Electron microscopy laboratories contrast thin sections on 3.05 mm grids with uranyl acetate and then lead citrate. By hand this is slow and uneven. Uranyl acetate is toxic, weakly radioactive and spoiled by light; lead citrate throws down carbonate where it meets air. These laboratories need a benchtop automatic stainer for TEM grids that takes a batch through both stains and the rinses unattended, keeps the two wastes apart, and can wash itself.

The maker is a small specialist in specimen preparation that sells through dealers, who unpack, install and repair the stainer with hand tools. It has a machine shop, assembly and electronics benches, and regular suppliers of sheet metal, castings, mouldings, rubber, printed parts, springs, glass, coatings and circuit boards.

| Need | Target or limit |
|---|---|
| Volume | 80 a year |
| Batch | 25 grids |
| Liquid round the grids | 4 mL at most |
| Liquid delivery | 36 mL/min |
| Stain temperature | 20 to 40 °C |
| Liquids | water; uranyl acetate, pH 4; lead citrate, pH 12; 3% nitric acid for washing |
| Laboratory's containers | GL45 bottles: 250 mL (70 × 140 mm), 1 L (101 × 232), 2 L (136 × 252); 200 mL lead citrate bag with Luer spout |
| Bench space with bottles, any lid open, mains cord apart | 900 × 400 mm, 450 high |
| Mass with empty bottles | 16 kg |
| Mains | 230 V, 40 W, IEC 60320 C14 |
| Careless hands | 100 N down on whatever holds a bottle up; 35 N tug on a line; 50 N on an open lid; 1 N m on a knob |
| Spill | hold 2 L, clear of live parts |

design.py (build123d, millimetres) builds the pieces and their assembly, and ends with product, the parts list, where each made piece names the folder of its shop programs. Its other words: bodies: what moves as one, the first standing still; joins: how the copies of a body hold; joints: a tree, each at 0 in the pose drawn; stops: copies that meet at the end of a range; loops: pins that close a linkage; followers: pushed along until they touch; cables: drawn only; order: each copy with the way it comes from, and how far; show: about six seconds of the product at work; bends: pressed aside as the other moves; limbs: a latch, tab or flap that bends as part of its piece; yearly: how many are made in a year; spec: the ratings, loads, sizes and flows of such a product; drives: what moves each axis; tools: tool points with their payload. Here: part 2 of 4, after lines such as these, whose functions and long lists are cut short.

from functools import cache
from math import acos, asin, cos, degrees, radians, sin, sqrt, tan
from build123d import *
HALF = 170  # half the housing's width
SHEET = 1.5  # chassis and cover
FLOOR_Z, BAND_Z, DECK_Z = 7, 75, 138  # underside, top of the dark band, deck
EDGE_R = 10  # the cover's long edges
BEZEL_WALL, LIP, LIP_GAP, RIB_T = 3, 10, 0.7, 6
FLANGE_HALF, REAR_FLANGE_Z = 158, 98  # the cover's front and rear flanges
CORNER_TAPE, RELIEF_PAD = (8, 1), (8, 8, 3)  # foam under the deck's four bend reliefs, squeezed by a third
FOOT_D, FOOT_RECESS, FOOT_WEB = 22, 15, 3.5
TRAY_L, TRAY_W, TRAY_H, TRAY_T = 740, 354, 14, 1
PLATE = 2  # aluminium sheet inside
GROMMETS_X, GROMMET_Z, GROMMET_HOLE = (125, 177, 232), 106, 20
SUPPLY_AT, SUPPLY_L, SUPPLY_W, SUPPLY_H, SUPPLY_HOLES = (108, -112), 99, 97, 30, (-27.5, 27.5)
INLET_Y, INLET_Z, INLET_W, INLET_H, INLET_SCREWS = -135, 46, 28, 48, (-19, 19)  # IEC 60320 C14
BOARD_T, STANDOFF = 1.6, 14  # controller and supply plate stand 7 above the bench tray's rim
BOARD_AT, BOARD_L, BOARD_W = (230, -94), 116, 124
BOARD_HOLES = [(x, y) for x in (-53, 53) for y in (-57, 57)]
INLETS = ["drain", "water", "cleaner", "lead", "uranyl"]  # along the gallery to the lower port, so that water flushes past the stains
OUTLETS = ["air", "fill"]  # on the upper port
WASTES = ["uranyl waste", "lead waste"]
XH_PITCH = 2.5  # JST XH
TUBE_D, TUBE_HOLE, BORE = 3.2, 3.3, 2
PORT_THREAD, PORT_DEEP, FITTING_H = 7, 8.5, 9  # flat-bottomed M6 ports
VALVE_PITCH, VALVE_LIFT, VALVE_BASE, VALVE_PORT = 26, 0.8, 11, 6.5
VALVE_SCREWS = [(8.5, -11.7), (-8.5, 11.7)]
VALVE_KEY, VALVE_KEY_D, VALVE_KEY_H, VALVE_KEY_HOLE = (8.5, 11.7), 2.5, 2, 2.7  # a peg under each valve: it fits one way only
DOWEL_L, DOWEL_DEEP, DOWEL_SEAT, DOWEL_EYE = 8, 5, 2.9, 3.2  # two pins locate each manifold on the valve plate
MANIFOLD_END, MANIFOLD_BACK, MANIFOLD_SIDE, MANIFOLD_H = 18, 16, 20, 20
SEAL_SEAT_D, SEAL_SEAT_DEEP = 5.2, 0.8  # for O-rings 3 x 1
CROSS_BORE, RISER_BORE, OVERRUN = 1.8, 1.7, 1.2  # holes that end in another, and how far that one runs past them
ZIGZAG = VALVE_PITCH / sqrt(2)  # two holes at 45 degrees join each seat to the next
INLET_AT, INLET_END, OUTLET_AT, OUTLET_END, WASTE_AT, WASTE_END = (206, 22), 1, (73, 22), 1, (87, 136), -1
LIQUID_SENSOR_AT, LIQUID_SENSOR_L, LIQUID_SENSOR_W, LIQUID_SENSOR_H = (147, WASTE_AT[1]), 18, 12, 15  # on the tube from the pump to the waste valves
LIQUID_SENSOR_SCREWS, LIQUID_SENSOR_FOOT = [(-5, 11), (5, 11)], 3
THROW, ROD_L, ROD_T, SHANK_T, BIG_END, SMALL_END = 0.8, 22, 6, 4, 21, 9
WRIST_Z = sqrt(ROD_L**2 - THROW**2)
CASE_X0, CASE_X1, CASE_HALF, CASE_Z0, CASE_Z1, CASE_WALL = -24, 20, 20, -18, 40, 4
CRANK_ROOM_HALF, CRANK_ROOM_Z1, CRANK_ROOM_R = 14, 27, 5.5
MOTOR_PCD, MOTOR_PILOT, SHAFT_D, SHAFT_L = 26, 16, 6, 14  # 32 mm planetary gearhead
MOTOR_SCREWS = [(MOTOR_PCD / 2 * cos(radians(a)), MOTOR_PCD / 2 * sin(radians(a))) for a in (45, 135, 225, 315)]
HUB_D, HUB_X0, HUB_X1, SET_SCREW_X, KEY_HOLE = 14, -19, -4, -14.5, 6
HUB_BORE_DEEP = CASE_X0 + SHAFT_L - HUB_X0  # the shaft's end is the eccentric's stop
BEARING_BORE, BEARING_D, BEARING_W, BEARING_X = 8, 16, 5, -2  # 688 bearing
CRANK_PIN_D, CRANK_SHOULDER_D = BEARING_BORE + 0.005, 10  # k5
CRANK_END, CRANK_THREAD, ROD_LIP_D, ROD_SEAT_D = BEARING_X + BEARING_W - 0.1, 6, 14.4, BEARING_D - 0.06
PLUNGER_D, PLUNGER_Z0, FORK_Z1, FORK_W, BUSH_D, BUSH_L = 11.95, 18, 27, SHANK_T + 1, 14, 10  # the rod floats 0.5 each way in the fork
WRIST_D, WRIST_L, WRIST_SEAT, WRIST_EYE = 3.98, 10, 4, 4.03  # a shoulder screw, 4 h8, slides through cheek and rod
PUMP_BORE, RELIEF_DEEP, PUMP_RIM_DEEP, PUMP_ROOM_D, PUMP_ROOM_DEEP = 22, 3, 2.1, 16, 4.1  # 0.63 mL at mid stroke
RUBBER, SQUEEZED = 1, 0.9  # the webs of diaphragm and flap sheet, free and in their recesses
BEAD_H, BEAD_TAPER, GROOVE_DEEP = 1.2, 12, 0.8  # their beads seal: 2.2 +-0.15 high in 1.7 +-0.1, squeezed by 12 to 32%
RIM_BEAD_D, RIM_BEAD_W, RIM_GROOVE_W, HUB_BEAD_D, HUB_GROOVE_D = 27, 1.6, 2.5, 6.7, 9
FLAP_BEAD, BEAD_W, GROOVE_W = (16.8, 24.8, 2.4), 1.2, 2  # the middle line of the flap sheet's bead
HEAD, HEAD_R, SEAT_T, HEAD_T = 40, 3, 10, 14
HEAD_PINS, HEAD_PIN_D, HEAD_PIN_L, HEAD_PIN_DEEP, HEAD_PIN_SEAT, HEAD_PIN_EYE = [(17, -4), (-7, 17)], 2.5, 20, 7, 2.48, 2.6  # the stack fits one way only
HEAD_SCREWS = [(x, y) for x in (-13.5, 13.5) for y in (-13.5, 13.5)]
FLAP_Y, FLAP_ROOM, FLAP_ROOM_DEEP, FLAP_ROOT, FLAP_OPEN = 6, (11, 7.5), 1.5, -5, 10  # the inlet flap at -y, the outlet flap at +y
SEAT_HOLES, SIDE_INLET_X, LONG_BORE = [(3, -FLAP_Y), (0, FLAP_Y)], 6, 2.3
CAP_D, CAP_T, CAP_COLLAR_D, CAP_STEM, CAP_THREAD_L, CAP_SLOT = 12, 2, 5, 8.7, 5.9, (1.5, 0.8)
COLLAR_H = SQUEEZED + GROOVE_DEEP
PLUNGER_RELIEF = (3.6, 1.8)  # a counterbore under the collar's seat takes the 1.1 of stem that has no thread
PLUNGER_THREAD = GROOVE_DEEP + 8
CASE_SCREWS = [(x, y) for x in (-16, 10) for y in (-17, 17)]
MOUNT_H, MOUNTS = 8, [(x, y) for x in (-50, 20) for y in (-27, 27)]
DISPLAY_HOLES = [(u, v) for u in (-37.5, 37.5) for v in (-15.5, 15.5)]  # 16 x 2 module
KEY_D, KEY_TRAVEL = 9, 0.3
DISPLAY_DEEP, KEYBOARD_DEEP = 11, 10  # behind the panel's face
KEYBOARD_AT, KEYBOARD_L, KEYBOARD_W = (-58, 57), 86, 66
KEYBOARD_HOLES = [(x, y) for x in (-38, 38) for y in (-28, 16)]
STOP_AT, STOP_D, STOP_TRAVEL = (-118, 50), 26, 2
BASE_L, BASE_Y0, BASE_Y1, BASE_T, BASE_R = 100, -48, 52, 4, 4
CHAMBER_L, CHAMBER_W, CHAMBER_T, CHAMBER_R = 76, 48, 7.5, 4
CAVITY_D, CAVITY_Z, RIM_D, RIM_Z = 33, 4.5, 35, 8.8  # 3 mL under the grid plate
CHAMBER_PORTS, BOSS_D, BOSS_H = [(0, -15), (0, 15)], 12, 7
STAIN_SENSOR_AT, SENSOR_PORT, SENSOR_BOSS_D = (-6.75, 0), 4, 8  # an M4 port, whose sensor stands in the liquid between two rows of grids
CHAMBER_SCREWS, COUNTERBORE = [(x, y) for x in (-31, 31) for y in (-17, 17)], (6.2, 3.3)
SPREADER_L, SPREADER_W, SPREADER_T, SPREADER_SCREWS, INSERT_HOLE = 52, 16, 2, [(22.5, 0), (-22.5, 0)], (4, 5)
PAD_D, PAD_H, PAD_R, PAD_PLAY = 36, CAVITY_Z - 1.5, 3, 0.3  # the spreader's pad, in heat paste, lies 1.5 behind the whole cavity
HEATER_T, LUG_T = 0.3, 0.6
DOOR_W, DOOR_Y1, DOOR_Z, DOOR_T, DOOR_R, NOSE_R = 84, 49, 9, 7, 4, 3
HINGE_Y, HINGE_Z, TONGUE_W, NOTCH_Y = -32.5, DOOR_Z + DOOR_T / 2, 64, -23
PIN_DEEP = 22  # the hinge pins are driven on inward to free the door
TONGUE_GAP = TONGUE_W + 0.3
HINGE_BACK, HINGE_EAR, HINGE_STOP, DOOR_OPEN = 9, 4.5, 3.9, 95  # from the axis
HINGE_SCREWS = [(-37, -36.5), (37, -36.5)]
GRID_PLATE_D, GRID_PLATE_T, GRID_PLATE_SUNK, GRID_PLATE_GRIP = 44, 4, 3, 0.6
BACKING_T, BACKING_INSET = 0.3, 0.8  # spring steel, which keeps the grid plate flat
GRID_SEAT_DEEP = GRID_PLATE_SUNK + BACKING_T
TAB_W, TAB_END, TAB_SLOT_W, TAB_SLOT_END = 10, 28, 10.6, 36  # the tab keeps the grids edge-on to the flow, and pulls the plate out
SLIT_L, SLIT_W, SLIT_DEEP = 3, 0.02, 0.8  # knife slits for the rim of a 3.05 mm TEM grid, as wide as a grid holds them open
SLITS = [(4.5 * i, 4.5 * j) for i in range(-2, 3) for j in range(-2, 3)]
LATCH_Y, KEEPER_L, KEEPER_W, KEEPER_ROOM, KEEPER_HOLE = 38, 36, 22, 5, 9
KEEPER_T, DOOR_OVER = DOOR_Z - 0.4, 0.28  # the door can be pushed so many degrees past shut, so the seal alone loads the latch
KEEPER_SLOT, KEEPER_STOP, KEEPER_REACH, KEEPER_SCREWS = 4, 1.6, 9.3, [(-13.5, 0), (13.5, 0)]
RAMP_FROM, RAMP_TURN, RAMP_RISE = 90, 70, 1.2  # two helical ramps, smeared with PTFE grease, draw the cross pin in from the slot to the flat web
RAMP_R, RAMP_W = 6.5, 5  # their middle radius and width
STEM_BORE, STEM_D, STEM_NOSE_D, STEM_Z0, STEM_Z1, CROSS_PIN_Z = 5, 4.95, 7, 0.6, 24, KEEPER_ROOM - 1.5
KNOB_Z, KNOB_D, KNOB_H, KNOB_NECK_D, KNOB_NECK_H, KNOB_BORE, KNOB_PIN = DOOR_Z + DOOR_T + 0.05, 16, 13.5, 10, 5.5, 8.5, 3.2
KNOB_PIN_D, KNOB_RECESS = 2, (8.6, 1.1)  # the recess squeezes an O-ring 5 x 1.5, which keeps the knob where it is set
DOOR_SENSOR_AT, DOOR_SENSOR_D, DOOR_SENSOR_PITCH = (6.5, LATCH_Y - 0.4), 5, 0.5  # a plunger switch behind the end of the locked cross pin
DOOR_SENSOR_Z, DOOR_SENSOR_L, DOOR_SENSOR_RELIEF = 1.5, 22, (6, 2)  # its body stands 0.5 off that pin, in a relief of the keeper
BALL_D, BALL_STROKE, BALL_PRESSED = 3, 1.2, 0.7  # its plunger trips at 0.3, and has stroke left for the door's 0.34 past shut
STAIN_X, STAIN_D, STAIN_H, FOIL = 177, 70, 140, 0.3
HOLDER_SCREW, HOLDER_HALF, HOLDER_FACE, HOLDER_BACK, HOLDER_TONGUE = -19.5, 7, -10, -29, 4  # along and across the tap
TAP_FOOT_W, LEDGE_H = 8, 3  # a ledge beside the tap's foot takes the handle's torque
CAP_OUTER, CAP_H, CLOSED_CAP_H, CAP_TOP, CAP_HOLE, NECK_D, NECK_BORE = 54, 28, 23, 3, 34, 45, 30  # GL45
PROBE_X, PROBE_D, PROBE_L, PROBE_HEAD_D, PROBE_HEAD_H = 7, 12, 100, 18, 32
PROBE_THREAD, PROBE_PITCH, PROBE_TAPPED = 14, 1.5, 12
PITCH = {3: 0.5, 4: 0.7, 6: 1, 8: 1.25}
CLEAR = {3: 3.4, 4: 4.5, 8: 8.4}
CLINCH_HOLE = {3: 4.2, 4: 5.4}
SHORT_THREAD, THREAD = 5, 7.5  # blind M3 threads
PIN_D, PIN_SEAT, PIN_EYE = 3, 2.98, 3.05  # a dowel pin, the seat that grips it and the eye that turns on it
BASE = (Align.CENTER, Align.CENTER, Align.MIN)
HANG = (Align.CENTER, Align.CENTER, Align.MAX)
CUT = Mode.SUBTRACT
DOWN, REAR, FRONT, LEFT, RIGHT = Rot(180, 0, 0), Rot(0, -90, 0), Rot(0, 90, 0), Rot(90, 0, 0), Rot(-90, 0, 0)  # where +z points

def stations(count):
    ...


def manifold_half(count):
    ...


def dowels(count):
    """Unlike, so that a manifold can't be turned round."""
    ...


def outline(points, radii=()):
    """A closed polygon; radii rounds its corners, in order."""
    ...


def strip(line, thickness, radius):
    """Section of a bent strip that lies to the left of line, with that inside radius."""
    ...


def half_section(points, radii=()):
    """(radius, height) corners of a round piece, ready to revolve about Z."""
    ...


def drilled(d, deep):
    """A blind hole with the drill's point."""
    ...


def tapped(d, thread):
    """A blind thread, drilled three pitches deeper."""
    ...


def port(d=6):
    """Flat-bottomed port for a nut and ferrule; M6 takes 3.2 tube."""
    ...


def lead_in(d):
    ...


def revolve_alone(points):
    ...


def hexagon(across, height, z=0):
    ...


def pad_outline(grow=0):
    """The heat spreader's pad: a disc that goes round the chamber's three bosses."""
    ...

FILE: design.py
def make_chamber():
    with BuildPart() as chamber:
        with BuildSketch():
            RectangleRounded(CHAMBER_L, CHAMBER_W, CHAMBER_R)
        extrude(amount=CHAMBER_T)
        Cylinder(RIM_D / 2, RIM_Z, align=BASE)  # sealing rim
        with Locations((0, 0, CAVITY_Z)):
            Cylinder(CAVITY_D / 2, RIM_Z, align=BASE, mode=CUT)
        for points, boss, size in ((CHAMBER_PORTS, BOSS_D, 6), ([STAIN_SENSOR_AT], SENSOR_BOSS_D, SENSOR_PORT)):
            with Locations(*points):
                Cylinder(boss / 2, BOSS_H, align=HANG)
                Hole(BORE / 2)
                with Locations(Pos(0, 0, -BOSS_H) * DOWN):
                    add(port(size), mode=CUT)
        extrude(pad_outline(PAD_PLAY), PAD_H, mode=CUT)
        with Locations(*[(x, y, CHAMBER_T) for x, y in CHAMBER_SCREWS]):
            CounterBoreHole(CLEAR[3] / 2, COUNTERBORE[0] / 2, COUNTERBORE[1])
        with Locations(*[Pos(x, y) * DOWN for x, y in SPREADER_SCREWS]):
            Cylinder(INSERT_HOLE[0] / 2, INSERT_HOLE[1], align=HANG, mode=CUT)
    return chamber.part


def make_heat_spreader():
    with BuildPart() as spreader:
        with BuildSketch() as back:
            RectangleRounded(SPREADER_L, SPREADER_W, PAD_R)
            add(pad_outline())
            fillet([v for v in back.vertices() if abs(Vector(v).length - PAD_D / 2) < 0.01 and abs(abs(v.Y) - SPREADER_W / 2) < 0.01], 4.5)
            with Locations(*SPREADER_SCREWS):
                Circle(CLEAR[3] / 2, mode=CUT)
            with Locations(STAIN_SENSOR_AT):
                Circle(SENSOR_BOSS_D / 2 + PAD_PLAY, mode=CUT)
        extrude(amount=-SPREADER_T)
        extrude(pad_outline(), PAD_H)
    return spreader.part


def make_hinge_bracket():
    """Two ears and the bridge that stops the open door. Origin: under the hinge's axis, on the chamber plate."""
    with BuildPart() as bracket:
        extrude(Plane.YZ * outline([(-HINGE_BACK, 0), (HINGE_EAR, 0), (HINGE_EAR, HINGE_Z + HINGE_EAR), (-HINGE_BACK, HINGE_Z + HINGE_EAR)], (0, 0, NOSE_R)), DOOR_W / 2, both=True)
        with Locations((0, -HINGE_STOP, 0)):
            Box(TONGUE_GAP, 20, 50, align=(Align.CENTER, Align.MIN, Align.CENTER), mode=CUT)
        with Locations(Pos(0, 0, HINGE_Z) * FRONT):
            Cylinder(PIN_SEAT / 2, DOOR_W, mode=CUT)  # reamed for the pins
        with Locations(Pos(DOOR_W / 2, 0, HINGE_Z) * FRONT, Pos(-DOOR_W / 2, 0, HINGE_Z) * REAR):
            add(lead_in(PIN_SEAT), mode=CUT)
        with Locations(*[Pos(x, y - HINGE_Y) * DOWN for x, y in HINGE_SCREWS]):
            add(tapped(3, THREAD), mode=CUT)
    return bracket.part


def make_door():
    x, tongue, nose = DOOR_W / 2, TONGUE_W / 2, HINGE_Y - DOOR_T / 2
    side = [(tongue, nose), (tongue, NOTCH_Y), (x, NOTCH_Y), (x, DOOR_Y1)]
    with BuildPart() as door:
        extrude(Plane.XY.offset(DOOR_Z) * outline(side + [(-u, v) for u, v in side[::-1]], (0, 3.5, 2, DOOR_R, DOOR_R, 2, 3.5, 0)), DOOR_T)
        fillet(door.edges().filter_by(Axis.X).group_by(Axis.Y)[0], NOSE_R)
        with BuildSketch(Plane.XY.offset(DOOR_Z)):
            Circle(GRID_PLATE_D / 2)
            RectangleRounded(TAB_SLOT_END, TAB_SLOT_W, 4.5, align=(Align.MIN, Align.CENTER))
        extrude(amount=GRID_SEAT_DEEP, mode=CUT)
        with Locations((0, 0, DOOR_Z)):
            with Locations((0, LATCH_Y)):
                Cylinder(STEM_BORE / 2, DOOR_T, align=BASE, mode=CUT)
            with Locations(DOWN):
                add(lead_in(GRID_PLATE_D), mode=CUT)
            with Locations(Pos(0, LATCH_Y) * DOWN):
                add(lead_in(STEM_BORE), mode=CUT)
        with Locations(Pos(tongue, HINGE_Y, HINGE_Z) * FRONT, Pos(-tongue, HINGE_Y, HINGE_Z) * REAR):
            add(drilled(PIN_EYE, PIN_DEEP), mode=CUT)
            add(lead_in(PIN_EYE), mode=CUT)
    return door.part


def grid_plate_outline(inset=0):
    with BuildSketch() as shape:
        Circle((GRID_PLATE_D + GRID_PLATE_GRIP) / 2 - inset)  # a push fit in the door
        RectangleRounded(TAB_END - inset, TAB_W - 2 * inset, 2 - inset, align=(Align.MIN, Align.CENTER))
    return shape.sketch


def make_grid_backing():
    """Springs back when the grid plate is bent by hand to load it. Latched, and under 0.5 bar of suction, it lets the plate's face lift by 0.3."""
    with BuildPart() as backing:
        extrude(grid_plate_outline(BACKING_INSET), BACKING_T)
    return backing.part


def make_grid_plate():
    """Silicone, Shore 30 A, cut from cured sheet and bonded cold to its primed backing, so that no shrinkage draws the slits open; z = 0 is its slit face.
    Bent, it opens its slits; flat, and pressed into the door, it shuts them on the grids' rims."""
    with BuildPart() as plate:
        extrude(grid_plate_outline(), -GRID_PLATE_T)
        with BuildSketch(), Locations(*SLITS):
            Rectangle(SLIT_W, SLIT_L)
        extrude(amount=-SLIT_DEEP, mode=CUT)
    return plate.part


def make_keeper():
    """The cross pin passes the slot and turns a quarter behind the web, between the walls of two sectors."""
    with BuildPart() as keeper:
        with BuildSketch():
            RectangleRounded(KEEPER_L, KEEPER_W, 3)
        extrude(amount=KEEPER_T)
        with BuildSketch():
            Circle(KEEPER_REACH)
            with PolarLocations(0, 2), Locations((KEEPER_SLOT / 2, KEEPER_STOP)):
                Rectangle(20, 20, align=Align.MIN, mode=CUT)
            fillet([v for v in vertices() if abs(Vector(v).length - KEEPER_REACH) < 0.01 and v.X * v.Y > 0], 1.5)
        extrude(amount=KEEPER_ROOM, mode=CUT)
        with BuildSketch():
            Circle(KEEPER_HOLE / 2)
            SlotOverall(2 * KEEPER_REACH - 0.2, KEEPER_SLOT, rotation=90)
        extrude(amount=KEEPER_T, mode=CUT)
        with BuildLine() as climb:
            Helix(RAMP_RISE * 360 / RAMP_TURN, RAMP_RISE, RAMP_R, lefthand=True)
        with BuildSketch(Plane.XZ), Locations((RAMP_R, 0)):
            Rectangle(RAMP_W, 2 * RAMP_RISE, align=(Align.CENTER, Align.MAX))
        ramp = sweep(path=climb.line, is_frenet=True, mode=Mode.PRIVATE)
        with Locations((0, 0, KEEPER_ROOM)), PolarLocations(0, 2, RAMP_FROM + RAMP_TURN):
            add(ramp, mode=CUT)
        with Locations((0, -LATCH_Y)), Locations(DOOR_SENSOR_AT):
            Cylinder(DOOR_SENSOR_RELIEF[0] / 2, DOOR_SENSOR_RELIEF[1], align=BASE, mode=CUT)
        with Locations(*[Pos(x, y) * DOWN for x, y in KEEPER_SCREWS]):
            add(tapped(3, SHORT_THREAD), mode=CUT)
    return keeper.part


STEM = [(0, STEM_Z0), (STEM_NOSE_D / 2 - 0.5, STEM_Z0), (STEM_NOSE_D / 2, STEM_Z0 + 0.5), (STEM_NOSE_D / 2, DOOR_Z - 0.2), (STEM_D / 2, DOOR_Z - 0.2),
        (STEM_D / 2, STEM_Z1 - 0.5), (STEM_D / 2 - 0.5, STEM_Z1), (0, STEM_Z1)]


def make_latch_stem():
    with BuildPart() as stem:
        revolve(half_section(STEM), Axis.Z)
        with Locations(Pos(0, 0, CROSS_PIN_Z) * FRONT):
            Cylinder(PIN_SEAT / 2, 10, mode=CUT)
        with Locations(Pos(0, 0, KNOB_Z + KNOB_PIN) * FRONT):
            Cylinder(KNOB_PIN_D / 2, 10, mode=CUT)
    return stem.part


KNOB = [(0, 0), (KNOB_NECK_D / 2, 0), (KNOB_NECK_D / 2, KNOB_NECK_H), (KNOB_D / 2, KNOB_NECK_H + 2), (KNOB_D / 2, KNOB_H - 1), (KNOB_D / 2 - 1, KNOB_H), (0, KNOB_H)]


def make_latch_knob():
    with BuildPart() as knob:
        revolve(half_section(KNOB), Axis.Z)
        with Locations(DOWN):
            add(drilled(STEM_BORE, KNOB_BORE), mode=CUT)
            Cylinder(KNOB_RECESS[0] / 2, KNOB_RECESS[1], align=HANG, mode=CUT)
        with Locations(Pos(0, 0, KNOB_PIN) * FRONT):
            Cylinder(KNOB_PIN_D / 2, KNOB_D, mode=CUT)
    return knob.part


# ================================================================ manifolds and pump, all
def end_port(count, end):
    return Pos(end * manifold_half(count), 0, MANIFOLD_H / 2) * (FRONT if end > 0 else REAR)


def zigzag(count, lean):
    """Mouths of the gallery's holes that run down toward +x (lean 1) or toward -x (lean -1)."""
    return [Pos(x, 0, MANIFOLD_H - SEAL_SEAT_DEEP) * Rot(0, -45 * lean, 0) for x in stations(count)[::lean][:-1]]


def manifold(count, end):
    """Each station has a side port under one of its valve's two seats. A zigzag gallery without dead ends joins the other seats to the port in that end."""
    with BuildPart() as block:
        with Locations((0, (MANIFOLD_SIDE - MANIFOLD_BACK) / 2)):
            Box(2 * manifold_half(count), MANIFOLD_SIDE + MANIFOLD_BACK, MANIFOLD_H, align=BASE)
        for lean, d, deep in ((1, BORE, ZIGZAG + OVERRUN), (-1, CROSS_BORE, ZIGZAG)):
            with Locations(*zigzag(count, lean)), Locations((0, 0, 2)):
                add(drilled(d, deep + 2), mode=CUT)
        with Locations(end_port(count, end)):
            add(port(), mode=CUT)
            add(drilled(BORE, MANIFOLD_END + OVERRUN), mode=CUT)
        with Locations((end * stations(count)[-1], 0, MANIFOLD_H)):
            add(drilled(RISER_BORE, MANIFOLD_H / 2), mode=CUT)
        with Locations(*[(x, 0, MANIFOLD_H) for x in stations(count)]):
            with Locations((0, 0), (0, VALVE_PORT)):
                Cylinder(SEAL_SEAT_D / 2, SEAL_SEAT_DEEP, align=HANG, mode=CUT)
            with Locations((0, VALVE_PORT)):
                add(drilled(CROSS_BORE, MANIFOLD_H / 2), mode=CUT)
            with Locations(*VALVE_SCREWS):
                Hole(CLEAR[3] / 2)
                add(lead_in(CLEAR[3]), mode=CUT)
            with Locations(VALVE_KEY):
                add(drilled(VALVE_KEY_HOLE, VALVE_KEY_H + 0.5), mode=CUT)
                add(lead_in(VALVE_KEY_HOLE), mode=CUT)
            with Locations(Pos(0, MANIFOLD_SIDE, -MANIFOLD_H / 2) * RIGHT):
                add(port(), mode=CUT)
                add(drilled(BORE, MANIFOLD_SIDE - VALVE_PORT + OVERRUN), mode=CUT)
        with Locations(*[Pos(x, y) * DOWN for x, y in dowels(count)]):
            add(drilled(DOWEL_SEAT, DOWEL_DEEP), mode=CUT)
            add(lead_in(DOWEL_SEAT), mode=CUT)
    return block.part


def make_inlet_manifold():
    return manifold(len(INLETS), INLET_END)


def make_outlet_manifold():
    return manifold(len(OUTLETS), OUTLET_END)


def make_waste_manifold():
    return manifold(len(WASTES), WASTE_END)


def make_pump_bracket():
    (x0, y0), (x1, y1) = MOUNTS[0], MOUNTS[-1]
    with BuildPart() as bracket:
        with BuildSketch():
            with Locations(((x0 + x1) / 2, 0)):
                RectangleRounded(x1 - x0 + 12, y1 - y0 + 12, 6)
            with Locations(*MOUNTS, *CASE_SCREWS):
                Circle(CLEAR[3] / 2, mode=CUT)
        extrude(amount=PLATE)
    return bracket.part


def make_crankcase():
    with BuildPart() as case:
        with Locations((CASE_X0, 0, CASE_Z0)):
            Box(CASE_X1 - CASE_X0, 2 * CASE_HALF, CASE_Z1 - CASE_Z0, align=(Align.MIN, Align.CENTER, Align.MIN))
        with BuildSketch(Plane.YZ.offset(CASE_X0 + CASE_WALL)), Locations((0, (CRANK_ROOM_Z1 - CRANK_ROOM_HALF) / 2)):
            RectangleRounded(2 * CRANK_ROOM_HALF, CRANK_ROOM_Z1 + CRANK_ROOM_HALF, CRANK_ROOM_R)
        extrude(amount=CASE_X1 - CASE_X0, mode=CUT)
        with BuildSketch(Plane.YZ.offset(CASE_X0)):
            Circle(MOTOR_PILOT / 2)
            with Locations(*MOTOR_SCREWS):
                Circle(CLEAR[3] / 2)
        extrude(amount=CASE_WALL, mode=CUT)
        with Locations(Pos(CASE_X0, 0) * REAR):
            add(lead_in(MOTOR_PILOT), mode=CUT)
        with Locations((0, 0, CASE_Z1)):
            Cylinder(PUMP_BORE / 2, RELIEF_DEEP, align=HANG, mode=CUT)
            Cylinder(BUSH_D / 2, CASE_Z1 - CRANK_ROOM_Z1 + 1, align=HANG, mode=CUT)
            with Locations((0, 0, -RELIEF_DEEP)):
                add(lead_in(BUSH_D), mode=CUT)
            add(lead_in(PUMP_BORE), mode=CUT)
            with Locations(*HEAD_SCREWS):
                add(tapped(3, THREAD), mode=CUT)
            with Locations(*HEAD_PINS):
                add(drilled(HEAD_PIN_SEAT, HEAD_PIN_DEEP + 0.6), mode=CUT)
                add(lead_in(HEAD_PIN_SEAT), mode=CUT)
        with BuildSketch(Plane.XY.offset(CASE_Z1)):  # holds the diaphragm's outer bead
            Circle((RIM_BEAD_D + RIM_GROOVE_W) / 2)
            Circle((RIM_BEAD_D - RIM_GROOVE_W) / 2, mode=CUT)
        extrude(amount=-GROOVE_DEEP, mode=CUT)
        with Locations(*[Pos(x, y, CASE_Z0) * DOWN for x, y in CASE_SCREWS]):
            add(tapped(3, THREAD), mode=CUT)
        with Locations(Pos(SET_SCREW_X, -CASE_HALF, 0) * LEFT):  # lets the key reach the set screw
            Cylinder(KEY_HOLE / 2, CASE_HALF - CRANK_ROOM_HALF, align=HANG, mode=CUT)
    return case.part


def make_eccentric():
    """About the motor shaft's axis, z; its pin is thrown toward +y."""
    with BuildPart() as eccentric:
        revolve(half_section([(0, HUB_X0), (HUB_D / 2 - 0.5, HUB_X0), (HUB_D / 2, HUB_X0 + 0.5), (HUB_D / 2, HUB_X1), (0, HUB_X1)]), Axis.Z)
        with Locations((0, THROW)):
            add(revolve_alone(CRANK_PIN))
        with Locations(Pos(0, 0, HUB_X0) * DOWN):
            Cylinder(SHAFT_D / 2, HUB_BORE_DEEP, align=HANG, mode=CUT)
            add(lead_in(SHAFT_D), mode=CUT)
        with Locations((0, THROW, CRANK_END)):
            add(tapped(3, CRANK_THREAD), mode=CUT)
        with Locations(Pos(0, 0, SET_SCREW_X) * LEFT):
            Cylinder(3 / 2, HUB_D, align=BASE, mode=CUT)  # M3
    return eccentric.part


CRANK_PIN = [(0, HUB_X1), (CRANK_SHOULDER_D / 2, HUB_X1), (CRANK_SHOULDER_D / 2, BEARING_X), (CRANK_PIN_D / 2, BEARING_X),
             (CRANK_PIN_D / 2, CRANK_END - 0.4), (CRANK_PIN_D / 2 - 0.4, CRANK_END), (0, CRANK_END)]


def make_connecting_rod():
    with BuildPart() as rod:
        with BuildSketch() as shape:
            Circle(BIG_END / 2)
            with Locations((0, ROD_L / 2)):
                SlotCenterToCenter(ROD_L, SMALL_END, rotation=90)
            fillet([v for v in shape.vertices() if 5 < v.Y < BIG_END / 2], 4)
        extrude(amount=SHANK_T / 2, both=True)
        Cylinder(BIG_END / 2, ROD_T)
        Hole(ROD_LIP_D / 2)
        with Locations((0, 0, BEARING_X)):
            Cylinder(ROD_SEAT_D / 2, BEARING_W, align=BASE, mode=CUT)
        with Locations((0, 0, ROD_T / 2)):
            add(lead_in(ROD_SEAT_D), mode=CUT)
        with Locations((0, ROD_L, SHANK_T / 2)):
            add(lead_in(WRIST_EYE), mode=CUT)
        with Locations((0, ROD_L)):
            Hole(WRIST_EYE / 2)
    return rod.part


PLUNGER = [(0, PLUNGER_Z0), (PLUNGER_D / 2 - 0.5, PLUNGER_Z0), (PLUNGER_D / 2, PLUNGER_Z0 + 0.5), (PLUNGER_D / 2, CASE_Z1 - 0.5), (PLUNGER_D / 2 - 0.5, CASE_Z1), (0, CASE_Z1)]


def make_plunger():
    with BuildPart() as plunger:
        revolve(half_section(PLUNGER), Axis.Z)
        with Locations((0, 0, FORK_Z1)):
            Box(FORK_W, 2 * PLUNGER_D, FORK_Z1, align=HANG, mode=CUT)
        with Locations(Pos(0, 0, WRIST_Z) * FRONT):
            Cylinder(WRIST_SEAT / 2, PLUNGER_D, align=BASE, mode=CUT)
            Cylinder(3 / 2, PLUNGER_D, align=HANG, mode=CUT)  # M3
            with Locations((0, 0, PLUNGER_D / 2)):
                add(lead_in(WRIST_SEAT), mode=CUT)
        with Locations((0, 0, CASE_Z1)):
            add(tapped(3, PLUNGER_THREAD), mode=CUT)
            Cylinder(HUB_GROOVE_D / 2, GROOVE_DEEP, align=HANG, mode=CUT)  # holds the diaphragm's inner bead; the cap's collar seats on its floor
            Cylinder(PLUNGER_RELIEF[0] / 2, GROOVE_DEEP + PLUNGER_RELIEF[1], align=HANG, mode=CUT)
    return plunger.part


CAP_PROFILE = [(0, -CAP_STEM), (1.1, -CAP_STEM), (1.5, 0.4 - CAP_STEM), (1.5, -COLLAR_H), (CAP_COLLAR_D / 2, -COLLAR_H), (CAP_COLLAR_D / 2, 0),
               (CAP_D / 2, 0), (CAP_D / 2, CAP_T), (0, CAP_T)]


def make_diaphragm_cap():
    """z = 0 bears on the diaphragm; its M3 stem screws into the plunger until the collar seats."""
    with BuildPart() as cap:
        revolve(half_section(CAP_PROFILE), Axis.Z)
        with Locations((0, 0, CAP_T)):
            Box(2 * CAP_D, *CAP_SLOT, align=HANG, mode=CUT)
    return cap.part


def head_outline():
    with BuildSketch() as sketch:
        RectangleRounded(HEAD, HEAD, HEAD_R)
        with Locations(*HEAD_SCREWS):
            Circle(CLEAR[3] / 2, mode=CUT)
    return sketch.sketch


def make_diaphragm():
    """Moulded in peroxide-cured EPDM, which bears both stains for good, and the cold 3% nitric acid of a wash for its two minutes: water follows.
    z = 0 is its dry face, with a bead at rim and hub."""
    lean = BEAD_H * tan(radians(BEAD_TAPER))
    hub, rim = ([(d / 2 - w / 2, 0), (d / 2 - w / 2 + lean, -BEAD_H), (d / 2 + w / 2 - lean, -BEAD_H), (d / 2 + w / 2, 0)] for d, w in ((HUB_BEAD_D, BEAD_W), (RIM_BEAD_D, RIM_BEAD_W)))
    with BuildPart() as diaphragm:
        revolve(half_section(hub + rim + [(rim[-1][0], RUBBER), (hub[0][0], RUBBER)], (0, 0.2, 0.2, 0.5, 0.5, 0.2, 0.2)), Axis.Z)
    return diaphragm.part


def flap_outline(grow):
    length, width, r = FLAP_BEAD
    with BuildSketch() as sketch:
        RectangleRounded(length + grow, width + grow, r + grow / 2)
    return sketch.sketch


def figure_eight(width):
    """A band of that width round both flaps and between them."""
    length, across, r = FLAP_BEAD
    with BuildSketch() as band:
        add(flap_outline(width))
        with GridLocations(0, across / 2, 1, 2):
            RectangleRounded(length - width, across / 2 - width, r - width / 2, mode=CUT)
    return band.sketch


def make_flap_sheet():
    """Moulded. Two tongues, each freed by a U-shaped slot, are the check valves; the bead under it seals round each."""
    with BuildPart() as sheet:
        extrude(flap_outline(BEAD_W), RUBBER)
        extrude(figure_eight(BEAD_W), -BEAD_H, taper=BEAD_TAPER)
        with BuildSketch(), Locations((0, -FLAP_Y), (0, FLAP_Y)):
            with Locations((-0.5, 0)):
                RectangleRounded(9, 7.4, 0.7)
            with Locations((-3.5, 0)):
                RectangleRounded(12, 4.4, 1.5, mode=CUT)
        extrude(amount=RUBBER, mode=CUT)
    return sheet.part


def make_seat_plate():
    """A recess in each face sets the squeeze of its rubber; the screws clamp through the solid rim."""
    with BuildPart() as seat:
        extrude(head_outline(), SEAT_T)
        Cylinder((RIM_BEAD_D + RIM_GROOVE_W) / 2, SQUEEZED, align=BASE, mode=CUT)
        Cylinder(PUMP_BORE / 2, PUMP_RIM_DEEP, align=BASE, mode=CUT)
        Cylinder(PUMP_ROOM_D / 2, PUMP_ROOM_DEEP, align=BASE, mode=CUT)
        with Locations(Pos(0, 0, SQUEEZED) * DOWN):
            add(lead_in(PUMP_BORE), mode=CUT)
        extrude(Plane.XY.offset(SEAT_T) * flap_outline(GROOVE_W), -SQUEEZED, mode=CUT)
        extrude(Plane.XY.offset(SEAT_T - SQUEEZED) * figure_eight(GROOVE_W), -GROOVE_DEEP, mode=CUT)
        with BuildSketch(Plane.XY.offset(SEAT_T - SQUEEZED)), Locations((0, -FLAP_Y)):  # the inlet flap opens down into this
            RectangleRounded(*FLAP_ROOM, 2.5)
        extrude(amount=-FLAP_ROOM_DEEP, mode=CUT)
        with Locations(*SEAT_HOLES):
            Hole(BORE / 2)
        with Locations(*[Pos(x, y) * DOWN for x, y in HEAD_PINS]):
            Hole(HEAD_PIN_EYE / 2)
            add(lead_in(HEAD_PIN_EYE), mode=CUT)
    return seat.part

# Each port's mouth, and the bore and depth of the hole behind it. "fill", "drain" and "return" meet over the inlet flap, "out" and "relief" over the outlet flap.
HEAD_PORTS = {"fill": (Pos(-HEAD / 2, -FLAP_Y, HEAD_T / 2) * REAR, LONG_BORE, HEAD / 2 + SIDE_INLET_X + OVERRUN),
              "out": (Pos(-HEAD / 2, FLAP_Y, HEAD_T / 2) * REAR, BORE, HEAD / 2 + OVERRUN),
              "relief": (Pos(HEAD / 2, FLAP_Y, HEAD_T / 2) * FRONT, CROSS_BORE, HEAD / 2 - OVERRUN),
              **{name: (Pos(side * SIDE_INLET_X, -HEAD / 2, HEAD_T / 2) * LEFT, CROSS_BORE, HEAD / 2 - FLAP_Y) for name, side in (("drain", -1), ("return", 1))}}


def make_pump_head():
    with BuildPart() as head:
        extrude(head_outline(), HEAD_T)
        with BuildSketch(), Locations((0, FLAP_Y)):  # the outlet flap opens up into this
            RectangleRounded(*FLAP_ROOM, 2.5)
        extrude(amount=FLAP_ROOM_DEEP, mode=CUT)
        with Locations(Pos(0, -FLAP_Y) * DOWN, Pos(0, FLAP_Y) * DOWN):
            add(drilled(CROSS_BORE, HEAD_T / 2), mode=CUT)
        for place, d, deep in HEAD_PORTS.values():
            with Locations(place):
                add(port(), mode=CUT)
                add(drilled(d, deep), mode=CUT)
        with Locations(*[Pos(x, y) * DOWN for x, y in HEAD_PINS]):
            add(drilled(HEAD_PIN_EYE, HEAD_PIN_L - HEAD_PIN_DEEP - SEAT_T + 1), mode=CUT)
            add(lead_in(HEAD_PIN_EYE), mode=CUT)
    return head.part


# ================================================================ boards
def bare_board(length, width, holes):
    with BuildPart() as board:
        with BuildSketch():
            Rectangle(length, width)
            with Locations(*holes):
                Circle(3.2 / 2, mode=CUT)
        extrude(amount=BOARD_T)
    return board.part


def make_controller_board():
    return bare_board(BOARD_L, BOARD_W, BOARD_HOLES)


def make_key_board():
    return bare_board(KEYBOARD_L, KEYBOARD_W, KEYBOARD_HOLES)


# ================================================================ standard parts
def round_part(points, radii=()):
    with BuildPart() as part:
        revolve(half_section(points, radii), Axis.Z)
    return part.part


def ring(bore, outer, height, z=0):
    return round_part([(bore / 2, z), (outer / 2, z), (outer / 2, z + height), (bore / 2, z + height)])


def shank(d, length):
    return [(0, -length), (0.38 * d, -length), (d / 2, 0.12 * d - length), (d / 2, 0)]


@cache
def make_button_screw(d, length):  # ISO 7380
    head, high = 1.9 * d / 2, 0.55 * d
    with BuildPart() as screw:
        revolve(half_section(shank(d, length) + [(head, 0), (head, 0.15 * high), (0.91 * head, 0.4 * high), (0.45 * head, high), (0, high)]), Axis.Z)
        add(hexagon({2.5: 1.5, 3: 2, 4: 2.5}[d], high, 0.35 * high), mode=CUT)
    return screw.part


@cache
def make_cap_screw(length):  # ISO 4762, M3
    with BuildPart() as screw:
        revolve(half_section(shank(3, length) + [(2.75, 0), (2.75, 2.7), (2.5, 3), (0, 3)]), Axis.Z)
        add(hexagon(2.5, 3, 1.35), mode=CUT)
    return screw.part


def make_set_screw():  # ISO 4026, M3 x 4
    with BuildPart() as screw:
        revolve(half_section(shank(3, 4) + [(0, 0)]), Axis.Z)
        add(hexagon(1.5, 2, -1.5), mode=CUT)
    return screw.part


@cache
def make_nut(d, across, height):
    with BuildPart() as nut:
        add(hexagon(across, height))
        Hole(d / 2)
    return nut.part


def make_nylon_nut():  # ISO 10511, M3
    with BuildPart() as nut:
        add(hexagon(5.5, 2.4))
        with Locations((0, 0, 2.4)):
            Cone(2.6, 2.2, 1.6, align=BASE)
        Hole(3 / 2)
    return nut.part


@cache
def make_clinch_nut(d):
    body, high, hole = {3: (6.3, 1.5), 4: (7.9, 2)}[d] + (CLINCH_HOLE[d],)
    return round_part([(d / 2, -0.9), (hole / 2, -0.9), (hole / 2, 0), (body / 2, 0), (body / 2, high), (d / 2, high)])


@cache
def make_pin(d, length):  # ISO 2338
    end = 0.12 * d
    return round_part([(0, 0), (d / 2 - end, 0), (d / 2, end), (d / 2, length - end), (d / 2 - end, length), (0, length)])


def make_spring_pin():  # ISO 8752, 2 x 10, sprung into a drilled hole
    with BuildPart() as pin:
        revolve(half_section([(0.6, 0), (0.85, 0), (1.03, 0.4), (1.03, 9.6), (0.85, 10), (0.6, 10)]), Axis.Z)
        Box(2, 0.2, 10, align=(Align.MIN, Align.CENTER, Align.MIN), mode=CUT)
    return pin.part


def make_wrist_pin():  # shoulder screw 4 x 10, M3 x 4; z = 0 is the end of its shoulder
    with BuildPart() as screw:
        revolve(half_section(shank(3, 4) + [(WRIST_D / 2 - 0.2, 0), (WRIST_D / 2, 0.2), (WRIST_D / 2, WRIST_L), (3.5, WRIST_L), (3.5, WRIST_L + 3), (0, WRIST_L + 3)]), Axis.Z)
        add(hexagon(2, 3, WRIST_L + 1.3), mode=CUT)
    return screw.part


def make_corner_gasket():
    """Foam tape round a corner of the bezel's lip, about the axis of the cover's right edge."""
    r = EDGE_R - SHEET - LIP_GAP
    with BuildPart() as tape:
        extrude(Plane.YZ * strip([(FLANGE_HALF - HALF + EDGE_R, r), (r, r), (r, -4)], CORNER_TAPE[1], r), CORNER_TAPE[0] / 2, both=True)
    return tape.part


def make_o_ring(bore, cord):
    with BuildPart() as seal:
        Torus((bore + cord) / 2, cord / 2)
    return seal.part


def make_flanged_bush():  # 12 x 14 x 10; z = 0 is the underside of its flange
    return round_part([(6, 1 - BUSH_L), (BUSH_D / 2 + 0.02, 1 - BUSH_L), (BUSH_D / 2 + 0.02, 0), (10, 0), (10, 1), (6, 1)])


def make_foot():
    high = FLOOR_Z - TRAY_T
    return round_part([(2.1, 0), (FOOT_D / 2, 0), (FOOT_D / 2 - 1.5, -high), (FOOT_RECESS / 2, -high), (FOOT_RECESS / 2, -FOOT_WEB), (2.1, -FOOT_WEB)])


def make_grommet():
    r = GROMMET_HOLE / 2
    return round_part([(r - 2, -2), (r + 2, -2), (r + 2, 0), (r, 0), (r, PLATE), (r + 2, PLATE), (r + 2, PLATE + 2), (r - 2, PLATE + 2)], (1, 1, 0, 0, 0, 0, 1, 1))


def make_rubber_mount():
    return round_part([(0, -5), (1.5, -5), (1.5, 0), (5, 0), (5, MOUNT_H), (1.5, MOUNT_H), (1.5, MOUNT_H - 5), (0, MOUNT_H - 5)])


def make_thumb_screw():
    with BuildPart() as screw:
        revolve(half_section(shank(3, 25) + [(6.5, 0), (7, 0.5), (7, 4.5), (6.5, 5), (0, 5)]), Axis.Z)
        with PolarLocations(7.2, 24):
            Cylinder(0.5, 5, align=BASE, mode=CUT)
    return screw.part


def make_ring_lug(hole, barrel):
    """The ring lies on z = 0; its barrel points along +x."""
    with BuildPart() as lug:
        with BuildSketch():
            Circle(hole - 0.2)
            Rectangle(hole + 3, 3, align=(Align.MIN, Align.CENTER))
            Circle(hole / 2, mode=CUT)
        extrude(amount=LUG_T)
        with Locations(Pos(hole + 1.5, 0, 1.8) * FRONT):
            Cylinder(1.7, barrel, align=BASE)
    return lug.part


# ================================================================ bought units: liquids
def make_tube_fitting():
    """Nut and ferrule in an M6 port, whose mouth is z = 0."""
    with BuildPart() as fitting:
        revolve(half_section([(0, -PORT_DEEP), (2.4, -PORT_DEEP), (2.4, -6), (3, -6), (3, 1.5), (0, 1.5)]), Axis.Z)
        add(hexagon(7.5, FITTING_H - 1.5, 1.5))
        Hole(TUBE_D / 2)
    return fitting.part


def make_air_filter():
    return round_part([(1, -PORT_DEEP), (2.4, -PORT_DEEP), (2.4, -6), (3, -6), (3, 4), (7.5, 5), (7.5, 9), (3, 10), (3, 14), (1, 14)])


def port_nose():
    """(radius, height) of what fills an M6 port, whose mouth is z = 0."""
    return [(0, -PORT_DEEP), (2.4, -PORT_DEEP), (2.4, -6), (3, -6), (3, 1)]


RELIEF_L, RELIEF_OUT_AT, RELIEF_OUT = 24, 17, 13


def make_relief_valve():
    """Shut, its poppet and spring not drawn; the outlet swivels, and points to -y."""
    with BuildPart() as valve:
        revolve(half_section(port_nose() + [(5, 1), (5, RELIEF_L - 1), (4, RELIEF_L), (0, RELIEF_L)]), Axis.Z)
        add(hexagon(11, 5, 1))
        with Locations((0, 0, -PORT_DEEP)):
            Cylinder(BORE / 2, 12, align=BASE, mode=CUT)
        with Locations(Pos(0, 0, RELIEF_OUT_AT) * LEFT):
            Cylinder(3.5, RELIEF_OUT, align=BASE)
            Cylinder(TUBE_D / 2, RELIEF_OUT, align=BASE, mode=CUT)
    return valve.part


UNION_OUT, UNION_IN, TEE_AT, TEE_UP, CHECK_L, CHECK_STEM = 16, 19, 9, 14, 18, 5


def make_check_valve():
    """Its stem is gripped in the tee as a tube would be; its flap is not drawn."""
    stem = TUBE_D / 2 + 0.07
    return round_part([(1, -CHECK_STEM), (stem, -CHECK_STEM), (stem, 0), (5, 0), (5, 10), (3.3, 12), (3.3, CHECK_L), (TUBE_D / 2, CHECK_L), (TUBE_D / 2, 12), (1, 12)])


def make_union(tee=False):
    """z = 0 bears on the wall from outside."""
    with BuildPart() as union:
        revolve(half_section([(0, -UNION_IN), (3.3, -UNION_IN), (3.3, -10), (4, -10), (4, 0), (4.5, 0), (4.5, UNION_OUT), (0, UNION_OUT)]), Axis.Z)
        add(hexagon(13, 4))
        if tee:
            with Locations(Pos(0, 0, TEE_AT) * FRONT):
                Cylinder(4, TEE_UP, align=BASE)
                Cylinder(TUBE_D / 2, TEE_UP, align=BASE, mode=CUT)
        Hole(TUBE_D / 2 + 0.05)
    return union.part


SEAT_H, ARMATURE_L, COIL_H, COIL_LEAD = 5, 20, 30, (0, -11, 38)


def make_valve_body():
    with BuildPart() as body:
        Box(VALVE_PITCH - 2, 30, VALVE_BASE, align=BASE)
        revolve(half_section([(0, 0), (1, 0), (1, SEAT_H), (2, SEAT_H), (2, SEAT_H - 2), (8, SEAT_H - 2),
                              (8, SEAT_H + 2), (3.55, SEAT_H + 2), (3.55, VALVE_BASE), (0, VALVE_BASE)]), Axis.Z, mode=CUT)
        with Locations((0, VALVE_PORT)):
            Cylinder(BORE / 2, SEAT_H, align=BASE, mode=CUT)
        with Locations(*VALVE_SCREWS):
            Hole(CLEAR[3] / 2)
        with Locations(VALVE_KEY):
            Cylinder(VALVE_KEY_D / 2, VALVE_KEY_H, align=HANG)
    return body.part


def make_valve_coil():
    with BuildPart() as coil:
        with BuildSketch(Plane.XY.offset(VALVE_BASE)):
            RectangleRounded(22, 16, 2)
        extrude(amount=COIL_H)
        add(hexagon(10, 4, VALVE_BASE + COIL_H))
        with Locations(COIL_LEAD):
            Box(8, 7, 14, align=HANG)
        Cylinder(3.55, SEAT_H + ARMATURE_L + VALVE_LIFT, align=BASE, mode=CUT)  # ends at the pole face
    return coil.part


def make_valve_armature():
    """Magnetic stainless. The PTFE diaphragm at its tip, which keeps the liquid from it, is not drawn"""
    return round_part([(0, SEAT_H), (3, SEAT_H), (3.5, SEAT_H + 0.5), (3.5, SEAT_H + ARMATURE_L), (0, SEAT_H + ARMATURE_L)])


MOTOR_L = 80


def make_gear_motor():
    """Its face is z = 0, its shaft points to +z."""
    with BuildPart() as motor:
        revolve(half_section([(SHAFT_D / 2 + 0.02, 2), (MOTOR_PILOT / 2, 2), (MOTOR_PILOT / 2, 0), (16, 0), (16, -33), (15.4, -33), (15.4, 4 - MOTOR_L), (14, 3 - MOTOR_L),
                              (5, 3 - MOTOR_L), (5, -MOTOR_L), (0, -MOTOR_L), (0, -12), (SHAFT_D / 2 + 0.02, -12)]), Axis.Z)
        with Locations(*MOTOR_SCREWS):
            Cylinder(1.5, 6, align=HANG, mode=CUT)
        with Locations((-10, 0, 3 - MOTOR_L)):
            Box(4, 10, 4, align=HANG)  # terminals
    return motor.part


def make_motor_shaft():
    with BuildPart() as shaft:
        revolve(half_section([(0, -11.9), (SHAFT_D / 2, -11.9), (SHAFT_D / 2, SHAFT_L - 0.4), (SHAFT_D / 2 - 0.4, SHAFT_L), (0, SHAFT_L)]), Axis.Z)
        with Locations((0, 0.5 - SHAFT_D / 2, 4)):
            Box(SHAFT_D, 2, SHAFT_L, align=(Align.CENTER, Align.MAX, Align.MIN), mode=CUT)
    return shaft.part


TAP_UP, TAP_SIDE, TAP_DOWN, LUER_NUT_L, ADAPTER_L, SLEEVE_L = 25, 10, 10, 13, 19, 14
TAP_TURN, TAP_FINGER_W, TAP_COLLAR = 90, 2, 1.2  # a finger under the plug turns between two stops: to the bottle, or to the rinse water
LUER, LUER_SOCKET = 2, 1.96  # radii of the 6% Luer cone and its socket, drawn as cylinders


def make_tap_body():
    """The plug's axis is z; the stain line leaves to -x, the bottle lies toward +x and rinse water comes from -y. Luer ports."""
    with BuildPart() as tap:
        with Locations((0, 0, -8)):
            Cylinder(6.5, 13, align=BASE)
        with BuildSketch(Plane.XY.offset(-8)):  # the stops
            Circle(6.5)
            Circle(4.8, mode=CUT)
            with Locations((-TAP_FINGER_W / 2, -TAP_FINGER_W / 2)):
                Rectangle(10, 10, align=Align.MIN, mode=CUT)
        extrude(amount=-TAP_COLLAR)
        for turn, length, r in ((REAR, TAP_UP, 4.5), (FRONT, TAP_DOWN, 3.5), (LEFT, TAP_SIDE, 3.5)):
            with Locations(turn):
                Cylinder(r, length, align=BASE)
                Cylinder(LUER, length + 6, align=BASE)
        with Locations((HOLDER_SCREW, 0, 0)):
            Box(10, TAP_FOOT_W, -HOLDER_FACE, align=HANG)
        with Locations((HOLDER_SCREW, 0, HOLDER_FACE)):
            Cylinder(1.5, 7, align=BASE, mode=CUT)
        with Locations(REAR, FRONT, LEFT):
            Cylinder(BORE / 2, 40, align=BASE, mode=CUT)
        Hole(4)
    return tap.part


def make_tap_plug():
    with BuildPart() as plug:
        revolve(half_section([(0, -8 - TAP_COLLAR), (4.6, -8 - TAP_COLLAR), (4.6, -8), (4, -8), (4, 5), (5.5, 5), (5.5, 8), (3.5, 13), (0, 13)]), Axis.Z)
        with Locations((0, 0, -8)):
            Box(6.4, TAP_FINGER_W, TAP_COLLAR, align=(Align.MIN, Align.CENTER, Align.MAX))
        with PolarLocations(0, 3, 0, 270):
            add(Solid.extrude((Plane.XZ.offset(-1.5) * outline([(0, 5.8), (13, 5.8), (13, 8), (3, 12.5), (0, 12.5)], (0, 1, 1))).face(), (0, -3, 0)))
        with Locations(REAR, FRONT, RIGHT):
            Cylinder(BORE / 2, 5, align=BASE, mode=CUT)
    return plug.part


def make_luer_nut():
    with BuildPart() as nut:
        revolve(half_section([(LUER_SOCKET, 0), (5.5, 0), (5.5, 9), (3, LUER_NUT_L), (TUBE_D / 2, LUER_NUT_L), (TUBE_D / 2, 6), (LUER_SOCKET, 6)], (0, 0.8, 1)), Axis.Z)
    return nut.part


def make_luer_adapter():
    return round_part([(LUER_SOCKET, 0), (3.5, 0), (3.5, 5), (4.7, 7), (4.7, ADAPTER_L - 2), (3.5, ADAPTER_L), (LUER, ADAPTER_L), (LUER, ADAPTER_L + 5),
                       (1, ADAPTER_L + 5), (1, 6), (LUER_SOCKET, 6)])


def make_tube_sleeve():
    return round_part([(LUER_SOCKET, 0), (3.6, 0), (3.6, 7), (2.6, SLEEVE_L), (TUBE_D / 2, SLEEVE_L), (TUBE_D / 2, 5), (LUER_SOCKET, 5)])


def bottle_outside(d, height, shoulder):
    return [(d / 2, 0), (d / 2, shoulder), (20, height - 30), (20, height - 27), (22, height - 26), (22, height - 24), (20, height - 23), (20, height - 22)]


def make_bottle(d, height, shoulder, wall=3):
    """GL45 neck, with a collar under its thread."""
    neck = [(NECK_D / 2, height - 20), (NECK_D / 2, height - 2), (20.5, height), (NECK_BORE / 2, height), (NECK_BORE / 2, height - 30)]
    return round_part([(0, 0), *bottle_outside(d, height, shoulder), *neck, (d / 2 - wall, shoulder - 1), (d / 2 - wall, wall + 1), (0, wall + 1)],
                      (0, 7, 0.4 * d, 5, *[0] * 9, 5, 0.4 * d - wall, 5))


def make_bottle_cap(hole, height):
    """z = 0 is the underside of its top."""
    r, low = CAP_OUTER / 2, CAP_TOP - height
    with BuildPart() as cap:
        revolve(half_section([(hole / 2, 0), (NECK_D / 2, 0), (NECK_D / 2, low), (r, low), (r, low + 4),
                              (r - 1.5, low + 4), (r - 1.5, CAP_TOP), (hole / 2, CAP_TOP)], (0, 0, 0, 0, 0, 0, 2)), Axis.Z)
        with Locations((0, 0, low + 4)), PolarLocations(r - 1.3, 32):
            Cylinder(1.25, height - 6.5, align=BASE)
    return cap.part


STAIN_SHOULDER = 88


def make_foil():
    inner = [(STAIN_D / 2, 4), (STAIN_D / 2, STAIN_SHOULDER), (25, STAIN_SHOULDER + 10 * (STAIN_H - 30 - STAIN_SHOULDER) / 15)]
    gap = [(-16, 0), (-5, 26), (0, 50), (0, 74), (-8, 92), (-22, 110), (20, 110), (3, 92), (17, 66), (12, 46), (1, 36), (-3, 14), (20, 12), (20, 0)]
    with BuildPart() as foil:
        revolve(half_section(inner + [(r + FOIL, z + 0.1) for r, z in inner[::-1]], (0, 0.4 * STAIN_D, 0, 0, 0.4 * STAIN_D + FOIL)), Axis.Z)
        extrude(Plane.XZ.rotated((0, 0, 26)) * outline(gap), STAIN_D, mode=CUT)
    return foil.part


BAG_SPOUT = Pos(-66, 0, 11) * Rot(0, -40, 0)


def make_stain_bag():
    with BuildPart() as bag:
        for z, length, width, r in ((0, 140, 100, 14), (5, 156, 116, 8), (9, 166, 124, 5), (9.6, 166, 124, 5), (12, 150, 108, 10), (14, 124, 84, 18)):
            with BuildSketch(Plane.XY.offset(z)):
                RectangleRounded(length, width, r)
        loft(ruled=True)
        with Locations(BAG_SPOUT):
            Cylinder(5, 6, align=BASE)
            Cylinder(LUER, 12, align=BASE)
    return bag.part


def make_probe():
    """Conductive level probe; z = 0 bears on the stopper. The resistor across its electrodes tells "dry" from a pulled plug or a broken lead."""
    stem, screw, head = PROBE_D / 2, PROBE_THREAD / 2, PROBE_HEAD_D / 2
    return round_part([(0, -PROBE_L), (stem, -PROBE_L), (stem, 2.5 - PROBE_TAPPED), (screw, 2.5 - PROBE_TAPPED), (screw, 0), (head, 0), (head, 16), (3, PROBE_HEAD_H), (0, PROBE_HEAD_H)],
                      (0, 3, 0, 0, 0, 0, 8))


def make_stain_sensor():
    """Sealed in its port by a nut and ferrule; its tip stands 2 into the cavity."""
    tip, nose, screw = -BOSS_H - CAVITY_Z - 2, (SENSOR_PORT - PITCH[SENSOR_PORT]) / 2 - 0.1, SENSOR_PORT / 2
    with BuildPart() as sensor:
        revolve(half_section([(0, tip), (0.8, tip), (0.8, -PORT_DEEP), (nose, -PORT_DEEP), (nose, -6), (screw, -6), (screw, 1.5), (0, 1.5)]), Axis.Z)
        add(hexagon(5.5, FITTING_H - 1.5, 1.5))
    return sensor.part


def make_liquid_sensor():
    """Optical; the tube clips into its slot, along x, and it tells liquid in the tube from air."""
    with BuildPart() as sensor:
        Box(LIQUID_SENSOR_L, LIQUID_SENSOR_W, LIQUID_SENSOR_H, align=BASE)
        Box(LIQUID_SENSOR_L, LIQUID_SENSOR_SCREWS[0][1] + 4, LIQUID_SENSOR_FOOT, align=(Align.CENTER, Align.MIN, Align.MIN))
        with Locations((0, 0, MANIFOLD_H / 2)):
            Box(LIQUID_SENSOR_L, TUBE_D - 0.4, LIQUID_SENSOR_H, align=BASE, mode=CUT)
            with Locations(FRONT):
                Cylinder(TUBE_HOLE / 2, LIQUID_SENSOR_L, mode=CUT)
        with Locations(*LIQUID_SENSOR_SCREWS):
            Hole(CLEAR[3] / 2)
    return sensor.part


# ================================================================ bought units: electrics
TERMINALS, TERMINAL_H = {"L": -19, "N": -9.5, "PE": 0, "-V": 9.5, "+V": 19}, 18


def make_power_supply():
    with BuildPart() as supply:
        Box(SUPPLY_L, SUPPLY_W, SUPPLY_H, align=BASE)
        with Locations((0, SUPPLY_W / 2, 6)):
            Box(SUPPLY_L - 3, 28, SUPPLY_H, align=BASE, mode=CUT)
        with Locations((0, SUPPLY_W / 2 - 7)):
            Box(49, 13, TERMINAL_H, align=BASE)
            with Locations((0, 0, TERMINAL_H)), GridLocations(9.5, 0, 6, 1):
                Box(1.2, 13, 4, align=BASE)
        with Locations((0, -7, SUPPLY_H)), GridLocations(8, 36, 11, 2):
            Box(3, 28, 1, align=HANG, mode=CUT)
        with Locations(*[(x, 0) for x in SUPPLY_HOLES]):
            Cylinder(1.5, 4, align=BASE, mode=CUT)
    return supply.part


INLET_DEEP, C14_X = 38, -11
PLUG_GRIP = 0.04  # by which a plug is wider than its socket


def make_mains_inlet():
    """z = 0 bears on the wall from outside; +x is up."""
    with BuildPart() as inlet:
        Box(INLET_H - 1.4, INLET_W - 1.4, INLET_DEEP, align=HANG)
        with BuildSketch():
            RectangleRounded(INLET_H + 4, 46, 6)
            with Locations(*[(0, y) for y in INLET_SCREWS]):
                Circle(CLEAR[3] / 2, mode=CUT)
        extrude(amount=2.5)
        with Locations((C14_X, 0, 2.5)):
            Box(16, 24, 17, align=HANG, mode=CUT)
        with Locations((5, 0, 2.5)):
            Box(8, 24, 1, align=BASE)  # fuse drawer
        with Locations((17, 0, 2.5)):
            Box(11, 20, 3, align=BASE)  # rocker
    return inlet.part


def make_mains_connector():
    """Angled IEC 60320 C13."""
    with BuildPart() as plug:
        Box(16 + PLUG_GRIP, 24 + PLUG_GRIP, 17, align=HANG)
        with BuildSketch():
            RectangleRounded(19, 28, 4)
        extrude(amount=21)
        with Locations(Pos(0, 0, 13) * LEFT):
            Cone(6.5, 4.5, 24, align=BASE)
    return plug.part


def make_mains_plug():
    """CEE 7/7, lying on its side; the cord enters at z = 0."""
    with BuildPart() as plug:
        revolve(half_section([(0, 0), (5, 0), (7, 16), (14, 24), (18.5, 38), (18.5, 56), (0, 56)]), Axis.Z)
        with Locations((0, 9.5, 56), (0, -9.5, 56)):
            Cylinder(2.4, 19, align=BASE)
    return plug.part


JACK_H, JACK_THREAD, JACK_PLUG_L, JACK_PCD = 7, 5, 22, 3.4  # M8 x 1 connectors, IEC 61076-2-104; their pins are evenly spaced here


def make_probe_socket(poles):
    """z = 0 bears on the wall from outside."""
    floor = JACK_H - JACK_THREAD - 1
    with BuildPart() as socket:
        revolve(half_section([(0, -13), (3.3, -13), (3.3, -9), (4, -9), (4, 0), (5.5, 0), (5.5, JACK_H), (4, JACK_H), (4, floor), (0, floor)]), Axis.Z)
        with Locations((0, 0, floor)), PolarLocations(JACK_PCD / 2, poles):
            Cylinder(0.55, 5, align=HANG, mode=CUT)
    return socket.part


def make_probe_plug(poles):
    """z = 0 bears on the socket; its knurled ring screws it in."""
    with BuildPart() as plug:
        revolve(half_section([(0, -JACK_THREAD), (4, -JACK_THREAD), (4, 0), (5, 0), (5, 7), (4.5, 7), (4.5, JACK_PLUG_L - 5), (2.5, JACK_PLUG_L), (0, JACK_PLUG_L)]), Axis.Z)
        with Locations((0, 0, -JACK_THREAD)), PolarLocations(JACK_PCD / 2, poles):
            Cylinder(0.5, 5, align=HANG)
    return plug.part


PLUG_H = 10


def socket_size(pins):
    return (20.3, 8.9, 9) if pins == 10 else (XH_PITCH * (pins - 1) + 4.9, 5.75, 7)


@cache
def make_socket(pins):
    length, width, height = socket_size(pins)
    with BuildPart() as socket:
        Box(length, width, height, align=BASE)
        with Locations((0, 0, 2)):
            Box(length - 1.6, width - 1.6, height, align=BASE, mode=CUT)
            with Locations((0, width / 2)):
                Box(2, 2, height, align=BASE, mode=CUT)  # key way
    return socket.part


@cache
def make_plug(pins):
    length, width, height = socket_size(pins)
    with BuildPart() as plug:
        with Locations((0, 0, 2)):
            Box(length - 1.6 + PLUG_GRIP, width - 1.6 + PLUG_GRIP, height + 1, align=BASE)
            with Locations((0, width / 2 - 0.8)):
                Box(1.8, 1.4, height - 2, align=BASE)
    return plug.part


def make_display():
    """z = 0 is the front of its board."""
    with BuildPart() as display:
        Box(80, 36, BOARD_T, align=HANG)
        with Locations(*DISPLAY_HOLES):
            Hole(2.9 / 2)
        Box(71, 24, 7, align=BASE)
        with Locations((-6, 0, -BOARD_T)):
            Box(42, 19, 9, align=HANG)  # I2C adapter
    return display.part


def make_key_switch():
    with BuildPart() as switch:
        Box(6, 6, 3.6, align=BASE)
        revolve(half_section([(0, 1.5), (2.3, 1.5), (2.3, 2.8), (1.75, 2.8), (1.75, 3.6), (0, 3.6)]), Axis.Z, mode=CUT)
    return switch.part


def make_key():
    low, top = 3.6 + KEY_TRAVEL, KEYBOARD_DEEP + 1.2
    return round_part([(0, 2), (2.2, 2), (2.2, 2.8), (1.7, 2.8), (1.7, low), (KEY_D / 2, low), (KEY_D / 2, top), (0, top)], (0, 0, 0, 0, 0, 0, 0.8))


STOP_DEEP = 30


def make_stop_switch():
    return round_part([(0, -STOP_DEEP), (9, -STOP_DEEP), (9, -14), (11, -14), (11, 0), (STOP_D / 2, 0), (STOP_D / 2 - 0.8, 1.2),
                       (9.05, 1.2), (9.05, -4), (10, -4), (10, -6 - STOP_TRAVEL), (0, -6 - STOP_TRAVEL)])


def make_stop_button():
    return round_part([(0, -6), (9.9, -6), (9.9, -4), (9, -4), (9, 2), (0, 2.4)])


DOOR_SENSOR_FACE = -BASE_T - DOOR_SENSOR_Z
DOOR_SENSOR_BACK = DOOR_SENSOR_FACE + DOOR_SENSOR_L
BALL_Z = -BASE_T - CROSS_PIN_Z + sqrt((PIN_D + BALL_D)**2 / 4 - (LATCH_Y - DOOR_SENSOR_AT[1])**2)  # the middle of its ball end, against the cross pin
BALL_GUIDE, BALL_COLLAR_D, BALL_COLLAR_T = 3, 3.6, 1


def make_door_sensor():
    """Plunger switch; its lock nut bears at z = 0 on the back of the chamber plate. The cross pin presses it only when turned home behind the keeper."""
    with BuildPart() as sensor:
        with Locations((0, 0, DOOR_SENSOR_FACE)):
            Cylinder(DOOR_SENSOR_D / 2, DOOR_SENSOR_L, align=BASE)
            Cylinder(BALL_D / 2 + 0.03, BALL_GUIDE, align=BASE, mode=CUT)
            with Locations((0, 0, BALL_GUIDE)):
                Cylinder(BALL_COLLAR_D / 2 + 0.05, BALL_COLLAR_T + BALL_STROKE, align=BASE, mode=CUT)
        add(hexagon(7, 2), rotation=(0, 0, 30))
    return sensor.part


def make_sensor_plunger():
    collar = DOOR_SENSOR_FACE + BALL_GUIDE + BALL_PRESSED
    with BuildPart() as plunger:
        with Locations((0, 0, BALL_Z)):
            Sphere(BALL_D / 2)
            Cylinder(BALL_D / 2, collar - BALL_Z, align=BASE)
        with Locations((0, 0, collar)):
            Cylinder(BALL_COLLAR_D / 2, BALL_COLLAR_T, align=BASE)
    return plunger.part
